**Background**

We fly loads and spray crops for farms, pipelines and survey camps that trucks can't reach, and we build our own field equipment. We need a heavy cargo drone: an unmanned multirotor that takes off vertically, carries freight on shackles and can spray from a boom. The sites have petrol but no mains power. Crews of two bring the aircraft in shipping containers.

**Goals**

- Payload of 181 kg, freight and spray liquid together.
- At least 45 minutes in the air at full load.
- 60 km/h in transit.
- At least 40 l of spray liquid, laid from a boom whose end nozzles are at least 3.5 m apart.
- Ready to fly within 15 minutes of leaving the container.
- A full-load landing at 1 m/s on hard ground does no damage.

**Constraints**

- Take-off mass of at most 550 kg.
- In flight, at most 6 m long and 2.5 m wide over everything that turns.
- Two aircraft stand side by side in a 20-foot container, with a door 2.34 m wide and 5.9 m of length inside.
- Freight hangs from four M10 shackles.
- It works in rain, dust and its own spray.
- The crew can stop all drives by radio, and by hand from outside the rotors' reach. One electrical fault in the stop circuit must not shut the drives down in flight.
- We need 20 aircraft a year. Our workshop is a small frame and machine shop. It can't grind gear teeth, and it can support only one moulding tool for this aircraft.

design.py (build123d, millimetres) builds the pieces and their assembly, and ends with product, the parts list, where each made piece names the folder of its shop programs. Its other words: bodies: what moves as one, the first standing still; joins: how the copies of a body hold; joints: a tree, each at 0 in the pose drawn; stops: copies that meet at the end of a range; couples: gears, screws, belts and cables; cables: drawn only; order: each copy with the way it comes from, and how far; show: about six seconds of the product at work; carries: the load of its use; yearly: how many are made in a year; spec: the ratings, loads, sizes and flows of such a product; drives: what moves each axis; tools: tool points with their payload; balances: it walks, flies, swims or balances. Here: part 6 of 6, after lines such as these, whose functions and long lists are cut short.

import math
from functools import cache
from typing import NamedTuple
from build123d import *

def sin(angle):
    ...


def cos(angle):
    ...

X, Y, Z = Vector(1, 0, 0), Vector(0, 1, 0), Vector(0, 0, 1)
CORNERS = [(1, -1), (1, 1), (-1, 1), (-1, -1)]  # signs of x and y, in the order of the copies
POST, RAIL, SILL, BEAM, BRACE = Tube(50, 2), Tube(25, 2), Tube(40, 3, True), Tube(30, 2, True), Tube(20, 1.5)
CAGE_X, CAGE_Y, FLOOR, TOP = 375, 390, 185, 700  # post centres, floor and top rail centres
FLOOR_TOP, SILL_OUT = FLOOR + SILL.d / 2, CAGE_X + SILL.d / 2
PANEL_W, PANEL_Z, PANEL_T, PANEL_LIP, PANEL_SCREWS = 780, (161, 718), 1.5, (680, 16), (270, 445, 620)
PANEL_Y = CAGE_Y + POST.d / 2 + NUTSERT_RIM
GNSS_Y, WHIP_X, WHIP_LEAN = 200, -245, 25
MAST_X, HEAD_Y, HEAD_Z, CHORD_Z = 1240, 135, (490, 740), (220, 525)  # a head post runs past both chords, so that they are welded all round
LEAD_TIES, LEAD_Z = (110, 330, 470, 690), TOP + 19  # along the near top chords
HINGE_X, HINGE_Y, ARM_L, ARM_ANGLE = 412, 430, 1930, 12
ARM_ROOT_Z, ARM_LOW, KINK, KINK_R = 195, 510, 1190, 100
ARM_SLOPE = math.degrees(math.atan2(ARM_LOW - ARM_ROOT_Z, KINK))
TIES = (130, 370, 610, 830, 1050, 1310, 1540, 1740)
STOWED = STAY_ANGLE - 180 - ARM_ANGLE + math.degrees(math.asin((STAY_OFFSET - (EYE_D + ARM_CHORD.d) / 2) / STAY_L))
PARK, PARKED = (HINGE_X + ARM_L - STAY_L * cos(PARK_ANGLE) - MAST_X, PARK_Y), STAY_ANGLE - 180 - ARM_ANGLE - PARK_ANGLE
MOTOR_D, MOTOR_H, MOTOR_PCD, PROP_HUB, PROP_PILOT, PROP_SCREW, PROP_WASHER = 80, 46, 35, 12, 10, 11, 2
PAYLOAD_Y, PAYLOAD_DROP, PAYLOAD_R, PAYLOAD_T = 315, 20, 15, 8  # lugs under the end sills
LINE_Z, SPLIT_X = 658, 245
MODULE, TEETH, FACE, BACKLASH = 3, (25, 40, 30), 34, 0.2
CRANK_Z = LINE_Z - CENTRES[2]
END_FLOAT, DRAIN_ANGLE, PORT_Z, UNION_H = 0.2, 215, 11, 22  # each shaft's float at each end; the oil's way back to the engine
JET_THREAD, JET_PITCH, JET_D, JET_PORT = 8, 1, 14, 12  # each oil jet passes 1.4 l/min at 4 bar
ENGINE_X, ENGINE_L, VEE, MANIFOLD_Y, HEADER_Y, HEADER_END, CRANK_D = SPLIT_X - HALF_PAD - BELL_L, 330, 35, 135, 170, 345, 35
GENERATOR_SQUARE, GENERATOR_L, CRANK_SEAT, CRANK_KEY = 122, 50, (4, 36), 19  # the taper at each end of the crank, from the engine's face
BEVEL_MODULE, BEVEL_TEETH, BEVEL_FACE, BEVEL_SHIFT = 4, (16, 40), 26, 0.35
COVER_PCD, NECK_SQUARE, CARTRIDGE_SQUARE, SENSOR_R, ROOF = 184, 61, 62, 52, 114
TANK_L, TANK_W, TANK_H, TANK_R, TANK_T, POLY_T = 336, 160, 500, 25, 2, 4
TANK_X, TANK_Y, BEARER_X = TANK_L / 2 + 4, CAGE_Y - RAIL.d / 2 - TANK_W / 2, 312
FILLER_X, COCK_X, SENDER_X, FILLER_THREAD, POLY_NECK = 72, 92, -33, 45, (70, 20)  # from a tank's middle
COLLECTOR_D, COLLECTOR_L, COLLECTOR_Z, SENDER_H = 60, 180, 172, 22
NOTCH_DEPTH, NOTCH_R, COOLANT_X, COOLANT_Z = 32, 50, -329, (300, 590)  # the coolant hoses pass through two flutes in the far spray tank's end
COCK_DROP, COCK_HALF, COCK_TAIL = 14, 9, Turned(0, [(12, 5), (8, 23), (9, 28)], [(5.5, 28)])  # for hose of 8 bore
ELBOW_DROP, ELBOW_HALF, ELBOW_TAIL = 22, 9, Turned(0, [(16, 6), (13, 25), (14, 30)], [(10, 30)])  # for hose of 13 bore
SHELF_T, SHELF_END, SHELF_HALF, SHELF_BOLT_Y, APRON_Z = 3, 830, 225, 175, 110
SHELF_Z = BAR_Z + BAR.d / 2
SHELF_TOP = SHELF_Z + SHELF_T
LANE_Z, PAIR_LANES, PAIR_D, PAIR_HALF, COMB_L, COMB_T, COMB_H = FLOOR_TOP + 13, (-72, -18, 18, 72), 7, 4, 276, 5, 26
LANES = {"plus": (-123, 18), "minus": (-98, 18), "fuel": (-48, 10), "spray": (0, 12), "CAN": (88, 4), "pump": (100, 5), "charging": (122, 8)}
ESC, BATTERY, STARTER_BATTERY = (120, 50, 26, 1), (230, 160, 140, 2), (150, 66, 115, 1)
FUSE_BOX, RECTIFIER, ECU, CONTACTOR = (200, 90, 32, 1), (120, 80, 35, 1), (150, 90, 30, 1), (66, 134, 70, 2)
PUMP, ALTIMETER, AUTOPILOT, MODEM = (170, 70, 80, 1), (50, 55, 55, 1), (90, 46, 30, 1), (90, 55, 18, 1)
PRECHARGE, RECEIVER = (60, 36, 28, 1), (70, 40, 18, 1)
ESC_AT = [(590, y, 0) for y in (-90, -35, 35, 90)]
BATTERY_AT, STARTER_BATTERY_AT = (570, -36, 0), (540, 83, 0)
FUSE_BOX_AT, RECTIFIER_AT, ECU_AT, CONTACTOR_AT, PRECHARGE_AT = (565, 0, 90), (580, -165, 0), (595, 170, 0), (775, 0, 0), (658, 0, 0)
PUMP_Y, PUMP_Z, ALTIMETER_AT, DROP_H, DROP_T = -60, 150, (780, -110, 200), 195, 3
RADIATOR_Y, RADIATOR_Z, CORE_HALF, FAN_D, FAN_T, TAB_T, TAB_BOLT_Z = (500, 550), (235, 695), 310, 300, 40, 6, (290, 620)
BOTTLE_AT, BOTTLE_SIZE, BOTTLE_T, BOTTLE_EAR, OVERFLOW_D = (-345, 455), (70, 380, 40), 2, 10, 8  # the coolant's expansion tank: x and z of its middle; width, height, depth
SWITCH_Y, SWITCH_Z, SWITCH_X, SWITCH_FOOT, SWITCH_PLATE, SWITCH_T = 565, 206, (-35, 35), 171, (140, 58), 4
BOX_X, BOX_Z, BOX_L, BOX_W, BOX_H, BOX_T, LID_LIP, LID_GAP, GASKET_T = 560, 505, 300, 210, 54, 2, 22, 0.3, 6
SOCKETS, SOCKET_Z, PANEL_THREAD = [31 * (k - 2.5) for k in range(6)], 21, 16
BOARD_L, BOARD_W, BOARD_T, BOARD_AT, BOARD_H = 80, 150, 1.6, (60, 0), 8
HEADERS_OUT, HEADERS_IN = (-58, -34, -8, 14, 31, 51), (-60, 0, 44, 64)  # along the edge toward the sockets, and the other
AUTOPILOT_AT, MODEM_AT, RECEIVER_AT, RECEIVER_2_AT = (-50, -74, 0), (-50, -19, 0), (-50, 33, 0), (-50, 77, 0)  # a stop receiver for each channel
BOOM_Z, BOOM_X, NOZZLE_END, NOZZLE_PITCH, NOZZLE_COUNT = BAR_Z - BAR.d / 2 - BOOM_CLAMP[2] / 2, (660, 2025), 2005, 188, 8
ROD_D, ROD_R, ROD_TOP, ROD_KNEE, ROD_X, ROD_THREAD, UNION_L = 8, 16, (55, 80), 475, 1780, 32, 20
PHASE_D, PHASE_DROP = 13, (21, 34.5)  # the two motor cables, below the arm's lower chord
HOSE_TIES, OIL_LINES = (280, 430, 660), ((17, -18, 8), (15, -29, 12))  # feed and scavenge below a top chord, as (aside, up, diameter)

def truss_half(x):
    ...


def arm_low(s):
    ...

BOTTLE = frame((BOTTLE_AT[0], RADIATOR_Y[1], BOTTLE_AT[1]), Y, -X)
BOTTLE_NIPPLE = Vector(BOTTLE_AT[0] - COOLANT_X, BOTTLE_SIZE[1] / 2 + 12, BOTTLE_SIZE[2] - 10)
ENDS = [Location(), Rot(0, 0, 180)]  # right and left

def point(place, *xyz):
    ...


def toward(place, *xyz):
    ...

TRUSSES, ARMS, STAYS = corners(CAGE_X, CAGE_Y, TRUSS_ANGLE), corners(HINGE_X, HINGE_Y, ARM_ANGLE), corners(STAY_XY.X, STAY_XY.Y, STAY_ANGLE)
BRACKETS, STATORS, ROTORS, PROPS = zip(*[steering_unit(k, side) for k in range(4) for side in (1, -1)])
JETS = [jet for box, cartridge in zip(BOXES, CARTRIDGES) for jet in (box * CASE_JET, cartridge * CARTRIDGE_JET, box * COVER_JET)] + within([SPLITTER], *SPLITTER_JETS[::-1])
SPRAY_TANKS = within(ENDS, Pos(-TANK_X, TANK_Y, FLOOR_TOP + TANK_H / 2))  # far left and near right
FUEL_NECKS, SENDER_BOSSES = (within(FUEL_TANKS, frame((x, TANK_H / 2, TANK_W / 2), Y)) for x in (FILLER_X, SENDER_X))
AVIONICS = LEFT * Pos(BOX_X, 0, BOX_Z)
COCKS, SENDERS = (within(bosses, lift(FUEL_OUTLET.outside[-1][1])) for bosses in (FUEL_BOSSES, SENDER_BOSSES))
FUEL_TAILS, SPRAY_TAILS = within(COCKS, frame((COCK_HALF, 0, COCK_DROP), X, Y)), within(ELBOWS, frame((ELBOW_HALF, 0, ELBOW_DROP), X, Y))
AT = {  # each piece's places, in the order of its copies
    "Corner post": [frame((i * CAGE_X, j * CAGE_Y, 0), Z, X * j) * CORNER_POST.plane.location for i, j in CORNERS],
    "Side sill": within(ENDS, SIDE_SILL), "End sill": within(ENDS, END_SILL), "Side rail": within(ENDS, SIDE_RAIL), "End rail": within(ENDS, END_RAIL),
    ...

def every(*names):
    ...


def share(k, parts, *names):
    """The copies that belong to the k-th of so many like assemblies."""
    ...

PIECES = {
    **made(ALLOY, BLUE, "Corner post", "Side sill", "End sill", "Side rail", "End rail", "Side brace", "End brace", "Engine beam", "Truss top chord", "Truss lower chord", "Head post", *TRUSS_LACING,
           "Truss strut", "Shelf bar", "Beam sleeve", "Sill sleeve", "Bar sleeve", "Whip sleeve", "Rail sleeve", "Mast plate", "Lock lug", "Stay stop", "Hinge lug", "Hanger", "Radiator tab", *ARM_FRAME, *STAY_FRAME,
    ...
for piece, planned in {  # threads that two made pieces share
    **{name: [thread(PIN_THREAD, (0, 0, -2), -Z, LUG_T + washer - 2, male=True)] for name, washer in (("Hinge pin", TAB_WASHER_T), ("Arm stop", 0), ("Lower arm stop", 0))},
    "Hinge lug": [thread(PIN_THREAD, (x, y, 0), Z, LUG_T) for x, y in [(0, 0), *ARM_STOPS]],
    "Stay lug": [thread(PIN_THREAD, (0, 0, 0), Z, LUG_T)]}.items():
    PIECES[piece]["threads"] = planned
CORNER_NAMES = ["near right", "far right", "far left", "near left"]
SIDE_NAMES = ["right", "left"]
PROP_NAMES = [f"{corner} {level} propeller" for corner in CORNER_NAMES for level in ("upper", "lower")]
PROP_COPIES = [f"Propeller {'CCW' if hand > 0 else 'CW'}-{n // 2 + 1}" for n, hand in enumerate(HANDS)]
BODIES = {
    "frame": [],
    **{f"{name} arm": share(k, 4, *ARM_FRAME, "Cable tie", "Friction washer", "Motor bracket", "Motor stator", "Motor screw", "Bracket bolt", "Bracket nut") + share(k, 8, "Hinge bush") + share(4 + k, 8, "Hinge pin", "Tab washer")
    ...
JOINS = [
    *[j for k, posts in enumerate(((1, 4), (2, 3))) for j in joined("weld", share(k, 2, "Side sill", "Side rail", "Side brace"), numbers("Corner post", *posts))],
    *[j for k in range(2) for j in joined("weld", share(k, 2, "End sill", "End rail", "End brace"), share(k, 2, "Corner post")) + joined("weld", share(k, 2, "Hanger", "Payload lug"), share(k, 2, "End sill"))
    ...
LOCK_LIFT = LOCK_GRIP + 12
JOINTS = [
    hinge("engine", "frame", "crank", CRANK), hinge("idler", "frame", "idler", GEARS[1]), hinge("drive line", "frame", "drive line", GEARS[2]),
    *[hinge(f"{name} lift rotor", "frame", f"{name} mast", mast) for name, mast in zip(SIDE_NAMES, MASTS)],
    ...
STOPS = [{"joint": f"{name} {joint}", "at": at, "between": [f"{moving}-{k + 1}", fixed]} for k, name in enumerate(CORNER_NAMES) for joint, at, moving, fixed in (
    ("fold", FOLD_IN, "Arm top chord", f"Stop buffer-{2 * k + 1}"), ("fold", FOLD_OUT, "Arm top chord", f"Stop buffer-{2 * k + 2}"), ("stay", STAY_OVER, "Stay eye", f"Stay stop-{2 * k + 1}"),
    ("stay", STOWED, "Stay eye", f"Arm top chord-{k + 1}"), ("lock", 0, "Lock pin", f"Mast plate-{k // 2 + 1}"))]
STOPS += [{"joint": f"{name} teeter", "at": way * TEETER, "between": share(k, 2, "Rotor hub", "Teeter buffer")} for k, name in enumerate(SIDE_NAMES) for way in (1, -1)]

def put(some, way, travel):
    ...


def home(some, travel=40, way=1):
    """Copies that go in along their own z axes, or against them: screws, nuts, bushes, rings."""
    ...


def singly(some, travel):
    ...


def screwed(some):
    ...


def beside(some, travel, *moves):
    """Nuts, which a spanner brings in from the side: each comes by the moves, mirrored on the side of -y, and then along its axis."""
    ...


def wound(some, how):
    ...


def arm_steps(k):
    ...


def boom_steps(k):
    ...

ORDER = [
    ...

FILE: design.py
    *put(every("Heat mat"), Z, 500), *wound(every("Tank strap"), "tied"), *home(every("Fuel hose end", "Spray hose end"), 25),
    *put(every("Radio antenna"), -Z, 60), *beside(every("Antenna nut"), 15, Y * 250), *home(every("Stop button", "Master switch"), 40), *home(every("Button nut"), 35), *put(every("Radiator"), Y, 100), *screwed(every("Radiator bolt")),
    *home(every("Expansion tank"), 50), *screwed(every("Expansion tank screw")),
    *home(every("GNSS antenna"), 40), *[step for k in range(2) for step in beside(share(k, 2, "GNSS nut"), 12, toward(ENDS[k], 40, 0, 0), Z * 150)],
    *[step for k in range(4) for step in arm_steps(k)], *home(every("Lock pin"), LOCK_LIFT), *wound(every("Cable tie", "Lead tie", "Hose tie"), "tied"), *boom_steps(0), *boom_steps(1),
    *wound(every("Pipe wrap", "Silencer wrap"), "wound"),
    *[step for n in range(8) for step in put([PROP_COPIES[n]], toward(ROTORS[n], 0, 0, 1), 20)], *home(every("Propeller washer"), 10), *screwed(every("Propeller screw")),
    *put(every("Right lift rotor", "Left lift rotor"), Z, 80), *home(every("Clamp plate"), 10), *screwed(every("Rotor bolt")), *singly(every("Rotor nut"), 18),
    {"put": every("Panel"), "turn": {"at": (-PANEL_W / 2, -PANEL_Y - PANEL_T, 0), "axis": (0, 0, -1), "angle": 15}, "path": [(15, 0, 0), (0, -600, 0)]}, *home(every("Panel screw"), 14),
]

# Supply rails
#   50 V  generator (7 kW, 140 A; 3 x 25 mm2) -> rectifier (35 mm2), and flight battery (400 A fuse; 95 mm2), both -> two contactors in parallel, bridged by the precharge unit (2.6 A) -> fuse box;
#         eight 80 A ways (10 mm2) -> motor controllers (100 A) -> steering motors (49 A, 70 A peak; 3 x 6 mm2); one 50 A way (6 mm2) -> radiator fans (42 A)
#   12 V  rectifier (30 A) and starter battery (fused) -> starter, and through each pole of the master switch two 15 A ways of the fuse box -> one lane of the engine control unit, one channel of the interface board;
#         channel A: 6.3 A for the spray pump, 3 A for the regulator, 0.5 A for the outside CAN units, 2 A for its stop relay, contactor coil and run line; channel B: 2 A for the same; each gives its own stop receiver 0.2 A
#    5 V  regulator on the interface board (2 A) -> flight controller, radio modem, and behind 0.1 A the rotor speed sensors; converter in the fuse box (2 A) -> the flight controller's second input
# Drivers and inputs
#   engine control unit: injectors, coils, throttle servo and engine sensors through the loom; fuel pump; both fuel level senders; the radiator fans' speed input
#   interface board: each channel's contactor coil and run line straight from its stop relay, with no processor between; the spray pump by a MOSFET; both rotor speed sensors
#   flight controller: both GNSS antennas; CAN to the interface board, the engine control unit, the eight motor controllers and the altimeter
# Channels A and B share no fuse, plug, lead or contact, and either keeps engine and steering motors running; the board reports the loss of one.
# The key, turned to arm, charges the bus through 22 ohm for 1.2 s. The ready contact and the contactors' mirror contacts, which a welded contactor leaves open, then pull in both stop relays, and these hold themselves.
# The stop button, or the two stop receivers together, opens both coils: the contactors cut battery and generator from the motors, and ignition, fuel pump and spray pump stop until the key arms them again.
# Each receiver acts on one channel only. The two share an antenna apart from the modem's, and the modem can stop the engine over CAN as well, so nobody goes near turning rotors. The button is struck from the far side.
RED_WIRE, BLACK_WIRE, HOSE = "red rubber", "black rubber", "black rubber"
UNDER_Z, ESC_Z, DECK_Z, BUS_Z = FLOOR - 27, SHELF_Z - 19, SHELF_TOP + 24, 298  # under sills and beams, terminals below and above the shelves, CAN loops
PLUS_Y, MINUS_Y, FUEL_Y, SPRAY_Y, CAN_Y, LEAD_Y, CHARGE_Y = (y for y, _ in LANES.values())
PUMP_IN, PUMP_LEAD, PUMP_OUT = (SILL_OUT + SHELF_T + x for x in (43, 66, PUMP[2]))
BATTERY_END, STARTER_END, FUSE_TOP = BATTERY_AT[0] - BATTERY[0] / 2, STARTER_BATTERY_AT[0] - STARTER_BATTERY[0] / 2, SHELF_TOP + FUSE_BOX[2]
OIL_OUT, OIL_KNEE = (point(AT["Oil union"][2], 0, 0, UNION_H + reach) for reach in (0, 50))
JET_PORTS = [point(jet, 0, 0, JET_PORT) for jet in JETS]
FUEL_OUT, SWITCH_BACK = point(FUEL_TAILS[0], 0, 0, COCK_TAIL.outside[-1][1]), SWITCH_Y - 30
OVERFLOW_Z, OVERFLOW_END = RADIATOR_Z[1] + 7, point(BOTTLE, *BOTTLE_NIPPLE)
SPRAY_OUT, SENDER_HEAD = [point(tail, 0, 0, ELBOW_TAIL.outside[-1][1]) for tail in SPRAY_TAILS], point(SENDERS[0], 0, 0, SENDER_H - 9)
CONTACTOR_IN, CONTACTOR_HALF, CONTACTOR_TOP, PRECHARGE_TOP = CONTACTOR[0] / 2 - CONTACTOR_AT[0], CONTACTOR[1] / 2, SHELF_TOP + CONTACTOR[2], SHELF_TOP + PRECHARGE[2]
ESC_IN, ESC_OUT = ESC_AT[0][0] - ESC[0] / 2, ESC_AT[0][0] + ESC[0] / 2
FUSE_IN, FUSE_OUT = FUSE_BOX_AT[1] - FUSE_BOX_AT[0] + FUSE_BOX[1] / 2, -FUSE_BOX_AT[0] - FUSE_BOX[1] / 2
RECTIFIER_TOP, ECU_TOP, ESC_BACK = SHELF_TOP + RECTIFIER[2], SHELF_TOP + ECU[2], SHELF_Z - ESC[2]
PLUG_X, PLUG_Z, PIN_X, HEADER_Z = -BOX_X - BOX_L / 2 - 34, BOX_Z + SOCKET_Z, BOX_L / 2 - 16, BOARD_H + BOARD_T + 4


def cable(d, finish, *corners, arm=None, fixed=0):
    """Straight runs between corners, which are rounded to over three diameters. With an arm, all but the first so many corners ride on it."""
    points = [Vector(p) for p in corners]
    ways = [(b - a).normalized() for a, b in zip(points, points[1:])]
    body = lambda n: arm if arm and n >= fixed else "frame"
    through = [(body(0), points[0], ways[0])]
    for n, (a, b) in enumerate(zip(ways, ways[1:]), 1):
        back = max(3.2 * d * math.tan(math.radians(a.get_angle(b) / 2)), d)
        through += [(body(n), points[n] - a * back, a), (body(n), points[n] + b * back, b)]
    through.append((body(len(points)), points[-1], ways[-1]))
    return {"d": d, "finish": finish, "through": [[name, [round(v, 1) for v in p], [round(v, 3) for v in way]] for name, p, way in through]}


def motor_cable(n):
    """From a controller, down beside the arm's hinge in a bow that twists, along the lower chord to the motor's lead outlet."""
    k, lower = divmod(n, 2)
    (i, j), drop, y = CORNERS[k], PHASE_DROP[lower], ESC_AT[3 - lower][1]
    under = lambda s: point(ARMS[k], s + drop * sin(ARM_SLOPE), 0, arm_low(s) - drop * cos(ARM_SLOPE))
    outlet = lambda back: point(STATORS[n], MOTOR_D / 2 - 2, 0, -back)
    level = lambda s, aside: point(ARMS[k], s, i * j * aside, ARM_LOW - drop)
    x, z = HINGE_X + 40 - 14 * lower, 255 - 16 * lower
    start = [(ESC_OUT, y, ESC_Z), (ESC_OUT + 44, y, ESC_Z), (ESC_OUT + 44, y + 20, z), (x + 20, 262, z), (x, 280, 480), (x, 402, 480), (x + 22, 402, 330), (x, 402, 192 - 16 * lower)]
    end = [outlet(46)] if lower else [level(ARM_L - MOTOR_D / 2 + 2, -28), outlet(80)]
    return cable(PHASE_D, BLACK_WIRE, *[(i * x, j * y, z) for x, y, z in start], under(112), level(KINK + drop * sin(ARM_SLOPE / 2), 0), level(TIES[-1] + 30, 0), *end, outlet(0), arm=f"{CORNER_NAMES[k]} arm", fixed=len(start) - 2)


def along_chords(j, off, end_y, from_right=None):
    """A signal lead on top of the frame, off to the inside of the chords on side j, and down to a plug of the avionics box."""
    top = lambda x, z=LEAD_Z: (x, j * (truss_half(abs(x)) - off), z)
    across = [(i * (CAGE_X + 25), j * (CAGE_Y - 32 - off), LEAD_Z) for i in (1, -1)] if from_right else []
    return [*[top(x) for x in from_right or []], *across, *([top(-CAGE_X - 90)] if from_right else []), top(PLUG_X - 30 - 2 * off), (PLUG_X - 30 - 2 * off, j * 220, LEAD_Z), (PLUG_X - 30 - 2 * off, end_y, PLUG_Z), (PLUG_X, end_y, PLUG_Z)]


def oil_hoses(k):
    """Feed and scavenge of a mast gearbox, along a top chord, and the links between its three jets."""
    end, (mesh, pinion, top) = ENDS[k], JET_PORTS[:3]
    feed, scavenge = ([point(TRUSSES[1], s, -aside, TOP + up) for s in (HOSE_TIES[0] - 70, HOSE_TIES[-1] + 90)] for aside, up, _ in OIL_LINES)
    sump, r, bank = point(AT["Oil union"][0], 0, 0, UNION_H), JET_D / 2, (ENGINE_X - 37, 313 - ENGINE_X)[k]
    crankcase = ([(350, 135, 585), (345, 45, 500), (345, 45, 320), (ENGINE_X - 20, 45, 320)], [(310, 85, 640), (310, 75, 345), (ENGINE_L - ENGINE_X, 75, 345)])[k]
    runs = [(8, [(bank, 115, 590), (300, 115, 590), (345, 175, 595), (430, 190, 680), *feed, (mesh.X, 100, mesh.Z), mesh + Y * r]),
            (6, [mesh - X * r, (pinion.X, 60, mesh.Z), (pinion.X, 60, pinion.Z), pinion + Y * r]),
            (6, [pinion - Y * r, pinion - Y * 35, (pinion.X, -35, 755), (pinion.X + 8, top.Y, 755), (pinion.X + 40, top.Y, top.Z), top - X * r]),
            (12, [sump, sump + Y * 39, (MAST_X - 95, 125, sump.Z), *scavenge[::-1], (440, 165, 660), *crankcase])]
    return [cable(d, HOSE, *[point(end, *p) for p in run]) for d, run in runs]


def in_box(d, *corners):
    return cable(d, BLACK_WIRE, *[point(AVIONICS, *p) for p in corners])


def from_plug(socket, aside, reach, z, up=0):
    """Out of an avionics plug and down to the height z."""
    y = aside - SOCKETS[socket]
    return [(PLUG_X, y, PLUG_Z + up), (PLUG_X - reach, y, PLUG_Z + up), (PLUG_X - reach, y, z)]


def from_switch(x, meets, rise, y):
    """From the switch plate along the far sill, and round the end of the spray tank to y."""
    return [(x, SWITCH_BACK, SWITCH_Z), (x, 465, SWITCH_Z), (meets, 396, FLOOR_TOP + rise), (-346, 396, FLOOR_TOP + rise), (-346, y, FLOOR_TOP + rise)]


def to_avionics(j):
    """A whip's lead, from under the left end sill up beside the truss."""
    return [(-CAGE_X - 45, j * 340, UNDER_Z), (-CAGE_X - 90, j * 335, 250), (-680, j * 262, 365), (PLUG_X - 90, j * 225, 385)]


SENSOR_LEAD = [(MAST_X - SENSOR_R, 0, LINE_Z + ROOF + 22), (MAST_X - SENSOR_R, 0, LINE_Z + ROOF + 42), (MAST_X - 115, 0, LINE_Z + ROOF + 42)]
ESC_CHAIN = [(ESC_IN + 12 + 12 * (n % 2), a[1], b[1]) for n, (a, b) in enumerate(zip(ESC_AT, ESC_AT[1:]))]
CABLES = [
    *[motor_cable(n) for n in range(8)],
    # 50 V: a pair to each motor controller, left and right
    *[cable(7, finish, (FUSE_IN, y + v, DECK_Z), (FUSE_IN + 32, y + v, DECK_Z), (FUSE_IN + 32, y + v, ESC_Z), (-ESC_IN, y + v, ESC_Z)) for _, y, _ in ESC_AT for finish, v in ((RED_WIRE, 4), (BLACK_WIRE, -4))],
    *[cable(7, finish, (FUSE_IN, lane + v, DECK_Z), (FUSE_IN + 55, lane + v, DECK_Z), (FUSE_IN + 55, lane + v, LANE_Z), (ESC_IN - 50, lane + v, LANE_Z), (ESC_IN - 50, y + v, ESC_Z), (ESC_IN, y + v, ESC_Z))
      for (_, y, _), lane in zip(ESC_AT, PAIR_LANES) for finish, v in ((RED_WIRE, PAIR_HALF), (BLACK_WIRE, -PAIR_HALF))],
    # Flight battery and rectifier to the contactor, and on to the fuse box; generator to rectifier; radiator fans
    cable(18, RED_WIRE, (BATTERY_END, -62, 465), (320, -62, 465), (320, PLUS_Y, LANE_Z), (-520, PLUS_Y, LANE_Z), (-620, PLUS_Y, 280), (-778, PLUS_Y - 5, 280), (-778, PLUS_Y - 5, 402), (-778, -CONTACTOR_HALF, 402)),
    cable(18, BLACK_WIRE, (BATTERY_END, -35, 465), (320, -35, 465), (320, MINUS_Y, LANE_Z), (-520, MINUS_Y, LANE_Z), (-620, MINUS_Y, 255), (-778, MINUS_Y, 255), (-778, -90, DECK_Z - 3), (FUSE_OUT, -86, DECK_Z - 3)),
    cable(18, RED_WIRE, (CONTACTOR_IN, -36, DECK_Z - 3), (FUSE_OUT, -36, DECK_Z - 3)),
    cable(22, BLACK_WIRE, (ENGINE_X - ENGINE_L - GENERATOR_L, 62, CRANK_Z), (-365, 62, CRANK_Z), (-445, 155, DECK_Z - 3), (-520, 155, DECK_Z - 3)),
    cable(11, RED_WIRE, (-640, 140, DECK_Z), (-670, 140, DECK_Z), (-775, 140, 402), (-775, CONTACTOR_HALF, 402)),
    cable(11, BLACK_WIRE, (-640, 165, DECK_Z - 3), (-728, 165, DECK_Z - 3), (-728, 40, DECK_Z - 3), (FUSE_OUT, 40, DECK_Z - 3)),
    cable(11, BLACK_WIRE, (-565, 85, FUSE_TOP), (-565, 85, 465), (-410, 165, 465), (-335, 175, COOLANT_Z[1] - 30), (-335, RADIATOR_Y[0], COOLANT_Z[1] - 30)),
    # Precharge unit: its feed and the mirror contacts at the contactors, its output and the arm line at the fuse box
    *[lead for finish, y in ((RED_WIRE, -8), (BLACK_WIRE, 8)) for lead in (cable(4, finish, (CONTACTOR_IN, y, 405), (-675, y, 405), (-675, y, PRECHARGE_TOP)),
                                                                           cable(4, finish, (PRECHARGE[0] / 2 - PRECHARGE_AT[0], y, DECK_Z - 3), (FUSE_OUT, y, DECK_Z - 3)))],
    # 12 V: starter, charging, master switch, engine control unit with its loom, fan control and fuel pump, avionics with their second 5 V
    *[cable(8, finish, (STARTER_END, y - 26, DECK_Z), (400, y - 26, DECK_Z), (340, y, DECK_Z), (ENGINE_X - 25, y, DECK_Z)) for finish, y in ((RED_WIRE, 120), (BLACK_WIRE, 132))],
    cable(8, BLACK_WIRE, (STARTER_END, 72, DECK_Z), (325, 72, DECK_Z), (325, CHARGE_Y, LANE_Z), (-458, CHARGE_Y, LANE_Z), (-458, CHARGE_Y, 425), (-533, 185, 425), (-533, 185, RECTIFIER_TOP)),
    cable(7, BLACK_WIRE, (-625, 180, RECTIFIER_TOP), (-625, 180, 425), (-595, 70, 425), (-595, 70, FUSE_TOP)),
    *[cable(7, BLACK_WIRE, *from_switch(SWITCH_X[0] + v, 2 * v - 100, 8 - v, 152), (-485 - v, 152, FLOOR_TOP + 8 - v), (-485 - v, 115 + v, 435 + v), (-540, 80 + 2 * v, 435 + v), (-540, 80 + 2 * v, FUSE_TOP)) for v in (4, -4)],
    *[cable(7, BLACK_WIRE, (x, -70, FUSE_TOP), (x, -70, 425), (x - 35, -170, 425), (x - 35, -170, ECU_TOP)) for x in (-595, -578)],
    cable(7, BLACK_WIRE, *from_plug(0, 0, 28, 440), (-595, 30, 440), (-595, 30, FUSE_TOP)),
    cable(7, BLACK_WIRE, *from_plug(4, 0, 26, 440, -4.5), (-595, -30, 440), (-595, -30, FUSE_TOP)),
    cable(14, BLACK_WIRE, (-545, -140, ECU_TOP), (-545, -140, 618), (ENGINE_X - 313, -140, 618)),
    cable(5, BLACK_WIRE, (-570, -140, ECU_TOP), (-570, -140, 485), (-480, 125, 485), (-410, 180, 485), (-341, 195, COOLANT_Z[1] + 27), (-341, RADIATOR_Y[0], COOLANT_Z[1] + 27)),
    cable(6, BLACK_WIRE, (-520, -150, 370), (-492, -150, 370), (-492, -150, PUMP_Z + 25), (-492, 100, PUMP_Z + 25), (-PUMP_LEAD, 100, PUMP_Z + 25)),
    # Stop button, contactor coil and run line of channel A, then of channel B; spray pump
    cable(4, BLACK_WIRE, *from_switch(SWITCH_X[1] - 3, -18, 19, 165), (-520, 165, FLOOR_TOP + 19), (-620, 150, 285), (-800, 150, 285), (-800, 150, 400), *from_plug(2, 5, 75, 455)[::-1]),
    cable(4, BLACK_WIRE, *from_plug(1, -4, 20, CONTACTOR_TOP)), cable(4, BLACK_WIRE, *from_plug(1, 0, 42, 460), (-655, -150, 460), (-655, -150, ECU_TOP)),
    cable(4, BLACK_WIRE, *from_switch(SWITCH_X[1] + 3, -10, 24, 175), (-490, 175, FLOOR_TOP + 24), (-620, 135, 262), (-800, 135, 262), (-800, -160, 262), (-800, -160, 400), *from_plug(4, -2, 62, 460, 5.5)[::-1]),
    cable(4, BLACK_WIRE, *from_plug(4, 5.5, 40, CONTACTOR_TOP, 1)), cable(4, BLACK_WIRE, *from_plug(4, -5.5, 42, 470, 1), (-655, -170, 470), (-655, -170, ECU_TOP)),
    cable(5, BLACK_WIRE, *from_plug(1, 5, 56, 450), (-790, 126, 400), (-790, 126, 285), (-620, 126, 285), (-560, LEAD_Y, 260), (-520, LEAD_Y, LANE_Z), (495, LEAD_Y, LANE_Z),
          (495, 60, PUMP_Z + 25), (495, -100, PUMP_Z + 25), (PUMP_LEAD, -100, PUMP_Z + 25)),
    # CAN: avionics, engine control unit, left controllers, right controllers, altimeter
    cable(4, BLACK_WIRE, *from_plug(2, 0, 56, 480), (-655, -190, 480), (-655, -190, ECU_TOP)),
    cable(4, BLACK_WIRE, (-520, -138, 370), (-480, -138, 370), (-480, -138, BUS_Z), (-ESC_IN - 24, -100, BUS_Z), (-ESC_IN - 24, -100, ESC_BACK)),
    *[cable(4, BLACK_WIRE, (i * x, a, ESC_BACK), (i * x, a, BUS_Z), (i * x, b, BUS_Z), (i * x, b, ESC_BACK)) for i in (1, -1) for x, a, b in ESC_CHAIN],
    cable(4, BLACK_WIRE, (-ESC_IN - 24, CAN_Y, ESC_BACK), (-ESC_IN - 24, CAN_Y, 260), (-500, CAN_Y, LANE_Z), (500, CAN_Y, LANE_Z), (ESC_IN + 24, CAN_Y, 260), (ESC_IN + 24, CAN_Y, ESC_BACK)),
    cable(4, BLACK_WIRE, (ESC_IN + 24, -100, ESC_BACK), (ESC_IN + 24, -100, BUS_Z), (650, -150, BUS_Z), (815, -150, BUS_Z), (815, -110, 260), (815, -110, ALTIMETER_AT[2] + ALTIMETER[0] / 2)),
    # Fuel level senders, rotor speed sensors and antennas
    cable(3, BLACK_WIRE, SENDER_HEAD - X * 8, (-405, -TANK_Y, SENDER_HEAD.Z), (-585, -205, 450), (-585, -205, ECU_TOP)),
    cable(3, BLACK_WIRE, (-SENDER_HEAD.X, TANK_Y + 8, SENDER_HEAD.Z), (-SENDER_HEAD.X, 343, TOP + 16), (-403, 343, TOP + 16), (-403, -280, TOP + 16), (-575, -195, 450), (-575, -195, ECU_TOP)),
    cable(4, BLACK_WIRE, *SENSOR_LEAD, *along_chords(-1, 0, -SOCKETS[3] + 3, (MAST_X - 160, CAGE_X + 90))),
    cable(4, BLACK_WIRE, *[(-x, y, z) for x, y, z in SENSOR_LEAD], (160 - MAST_X, 6 - truss_half(MAST_X - 160), LEAD_Z), *along_chords(-1, 6, -SOCKETS[3] - 3)),
    *[cable(3, BLACK_WIRE, (i * CAGE_X + 22, i * GNSS_Y, TOP + 16), (i * CAGE_X + 45, i * GNSS_Y, TOP + 16), *run, (PLUG_X - 70, y, TOP + 26), (PLUG_X - 70, v - SOCKETS[5], PLUG_Z), (PLUG_X, v - SOCKETS[5], PLUG_Z))
      for i, y, v, run in ((1, 250, 4, [(CAGE_X + 45, 350, TOP + 16), (-CAGE_X - 90, 350, TOP + 16)]), (-1, -240, 0, [(45 - CAGE_X, -340, TOP + 16), (-CAGE_X - 90, -340, TOP + 16)]))],
    cable(3, BLACK_WIRE, (WHIP_X + 9, -CAGE_Y, UNDER_Z), (-135, -CAGE_Y, UNDER_Z), (-120, -CAGE_Y, 92), (-60, -CAGE_Y, 92), (-45, -CAGE_Y, UNDER_Z), (-60, -340, UNDER_Z), *to_avionics(-1), *from_plug(5, -4, 90, 440)[::-1]),
    cable(3, BLACK_WIRE, (-WHIP_X, CAGE_Y - 9, UNDER_Z), (-WHIP_X, 340, UNDER_Z), *to_avionics(1), *from_plug(4, 2.5, 90, 440, 5.5)[::-1]),
    # Inside the avionics box
    *[in_box(d, (PIN_X, y, SOCKET_Z), (PIN_X - 7, y, SOCKET_Z), (PIN_X - 27, to, HEADER_Z), (BOARD_AT[0] + BOARD_L / 2, to, HEADER_Z)) for d, y, to in zip((4, 4, 3, 3, 3, 4), [*SOCKETS[:4], SOCKETS[4] - 4, SOCKETS[4]], HEADERS_OUT)],
    *[in_box(3, (PIN_X, SOCKETS[5] + v, SOCKET_Z), (PIN_X - 25, SOCKETS[5] + 10 + 1.5 * v, 42), (x, SOCKETS[5] + 10 + 1.5 * v, 42), (x, at[1], 46), (x, at[1], BOX_T + unit[2]))
      for v, x, at, unit in ((-4, -30, AUTOPILOT_AT, AUTOPILOT), (0, -40, AUTOPILOT_AT, AUTOPILOT), (4, -70, MODEM_AT, MODEM))],
    in_box(3, (PIN_X, SOCKETS[4] + 4, SOCKET_Z), (PIN_X - 25, 60, 42), (-22, 60, 42), (-22, 60, BOX_T + RECEIVER[2])),
    in_box(3, *[(-55, y, z) for y, z in ((RECEIVER_2_AT[1], BOX_T + RECEIVER[2]), (RECEIVER_2_AT[1], 34), (RECEIVER_AT[1], 34), (RECEIVER_AT[1], BOX_T + RECEIVER[2]))]),
    *[in_box(4, (BOARD_AT[0] - BOARD_L / 2, y, HEADER_Z), (at[0] + unit[0] / 2, y, HEADER_Z))
      for y, (at, unit) in zip(HEADERS_IN, [(AUTOPILOT_AT, AUTOPILOT), (MODEM_AT, MODEM), (RECEIVER_AT, RECEIVER), (RECEIVER_2_AT, RECEIVER)])],
    in_box(3, (PIN_X, SOCKETS[0] - 4, SOCKET_Z), (25, SOCKETS[0] - 4, SOCKET_Z), (AUTOPILOT_AT[0] + AUTOPILOT[0] / 2, -74, SOCKET_Z)),
    # Hoses: fuel from each tank to the collector, whose vents rise between the tanks, and on to pump and engine; spray liquid; coolant; oil
    *[cable(d, HOSE, *[point(end, *p) for p in run]) for end in ENDS for d, run in (
        (12, [FUEL_OUT, (FUEL_OUT.X, -28, FUEL_OUT.Z)]), (6, [(0, -17, COLLECTOR_Z + 25), (0, -260, COLLECTOR_Z + 25), (0, -260, SENDER_HEAD.Z), (SENDER_HEAD.X, -260, SENDER_HEAD.Z), SENDER_HEAD + Y * 8]))],
    cable(12, HOSE, (-COLLECTOR_L / 2, 0, COLLECTOR_Z - 19), (-200, 0, COLLECTOR_Z - 19), (-270, -155, FLOOR_TOP + 10), (-PUMP_IN, -155, FLOOR_TOP + 10), (-PUMP_IN, -100, PUMP_Z), (-PUMP_IN, -21, PUMP_Z)),
    cable(10, HOSE, (-PUMP_OUT, 0, 130), (-545, 0, 130), (-545, FUEL_Y, LANE_Z), (-252, FUEL_Y, LANE_Z), (-252, FUEL_Y, 320), (ENGINE_X - ENGINE_L, FUEL_Y, 320)),
    *[cable(18, HOSE, *run, (285, 160 + v, LANE_Z + 5), (PUMP_IN + v, 160 + v, LANE_Z + 5), (PUMP_IN + v, 85, PUMP_Z - v), (PUMP_IN + v, 21, PUMP_Z - v)) for v, run in (
        (-12, [SPRAY_OUT[0], SPRAY_OUT[0] - Y * 35, (-200, 110, UNDER_Z), (200, 110, UNDER_Z)]), (12, [SPRAY_OUT[1], (TANK_X, 172, SPRAY_OUT[1].Z)]))],
    cable(12, HOSE, (PUMP_OUT, -20, 130), (600, -20, 130), (600, 0, BOOM_Z), (BOOM_X[0] - UNION_L, 0, BOOM_Z)),
    cable(12, HOSE, (PUMP_OUT, SPRAY_Y, 125), (540, SPRAY_Y, 125), (540, SPRAY_Y, LANE_Z), (-600, SPRAY_Y, LANE_Z), (-600, 0, BOOM_Z), (UNION_L - BOOM_X[0], 0, BOOM_Z)),
    *[cable(32, HOSE, (x, y, z), (COOLANT_X, y, z), (COOLANT_X, RADIATOR_Y[0], z)) for (x, y), z in zip(((ENGINE_X - ENGINE_L, 60), (ENGINE_X - 293, 110)), COOLANT_Z)],
    cable(OVERFLOW_D, HOSE, (COOLANT_X, sum(RADIATOR_Y) / 2 + 20, OVERFLOW_Z), (COOLANT_X, OVERFLOW_END.Y, OVERFLOW_Z), OVERFLOW_END),
    *oil_hoses(0), *oil_hoses(1), cable(8, HOSE, (ENGINE_X - 57, JET_PORTS[6].Y, JET_PORTS[6].Z), JET_PORTS[6] - X * JET_D / 2),
    cable(6, HOSE, *[JET_PORTS[n] + X * x for n, x in ((6, JET_D / 2), (6, 45), (7, 45), (7, JET_D / 2))]),
    cable(14, HOSE, OIL_OUT, OIL_KNEE, (ENGINE_X - 20, OIL_KNEE.Y, OIL_KNEE.Z)),
]

RATIO = TEETH[2] / TEETH[0] * BEVEL_TEETH[1] / BEVEL_TEETH[0]

product = {
    "name": "Heavy-lift petrol multirotor with electric steering propellers and spray boom",
    "yearly": 20,
    "pieces": PIECES,
    "bodies": BODIES,
    "joins": JOINS,
    "joints": JOINTS,
    "stops": STOPS,
    "couples": [{"follows": "idler", "drive": "engine", "ratio": -TEETH[0] / TEETH[1], "between": ["Idler gear-1", "Input gear-1"]},
                {"follows": "drive line", "drive": "idler", "ratio": -TEETH[1] / TEETH[2], "between": ["Output gear-1", "Idler gear-1"]},
                *[{"follows": f"{name} lift rotor", "drive": "drive line", "ratio": (-1) ** k * BEVEL_TEETH[0] / BEVEL_TEETH[1], "between": share(k, 2, "Bevel wheel", "Bevel pinion")} for k, name in enumerate(SIDE_NAMES)]],
    "drives": [{"joint": "engine", "by": ["Engine-1", "Crankshaft-1"], "rated": 220, "peak": 268, "speed": 5700 * 6},
               *[{"joint": name, "by": share(n, 8, "Motor stator", "Motor rotor"), "rated": 3.5, "peak": 5, "speed": 6500 * 6} for n, name in enumerate(PROP_NAMES)]],
    # The 181 kg are shared between the spray tanks, which hold 46 l, and the four shackles. The fuel tanks' 50 l last an hour at 500 kg; a long flight needs a tank on the shackles.
    "tools": [{"on": "Payload lug-1", "at": (0, 0, FLOOR - SILL.d / 2 - PAYLOAD_DROP), "payload_kg": 181}],
    "balances": True,
    "carries": [{"on": every("Payload lug"), "newtons": 1776}],
    "cables": CABLES,
    "order": ORDER,
    "show": [{"move": {"engine": 360 * RATIO, **{name: 720 for name in PROP_NAMES}}, "seconds": 1.2},
             {"move": {"engine": 1440 * RATIO, **{name: 2880 for name in PROP_NAMES}}, "seconds": 2.8, "steady": True},
             *[{"move": {f"{name} {joint}": to for name in CORNER_NAMES}, "seconds": seconds}
               for joint, to, seconds in (("lock", LOCK_LIFT, 0.2), ("stay", STOWED, 0.3), ("fold", -ARM_ANGLE, 0.5), ("stay", PARKED, 0.3), ("stay", STOWED, 0.3), ("fold", 0, 0.5), ("stay", 0, 0.3), ("lock", 0, 0.2))]],
    "spec": {"size": [5200, 2200, None], "grams": 250000, "volts": 50,
             "flows": [*[{"of": "petrol", "bar": 0.04, "in": tuple(point(neck, 0, 0, 20)), "out": tuple(point(tail, 0, 0, 25)), "bore": 5} for neck, tail in zip(FUEL_NECKS, FUEL_TAILS)],
                       *[{"of": "water", "bar": 0.05, "in": tuple(point(tank, FILLER_X, 0, TANK_H / 2 + 10)), "out": tuple(point(tail, 0, 0, 25)), "bore": 9} for tank, tail in zip(SPRAY_TANKS, SPRAY_TAILS)]]},
}
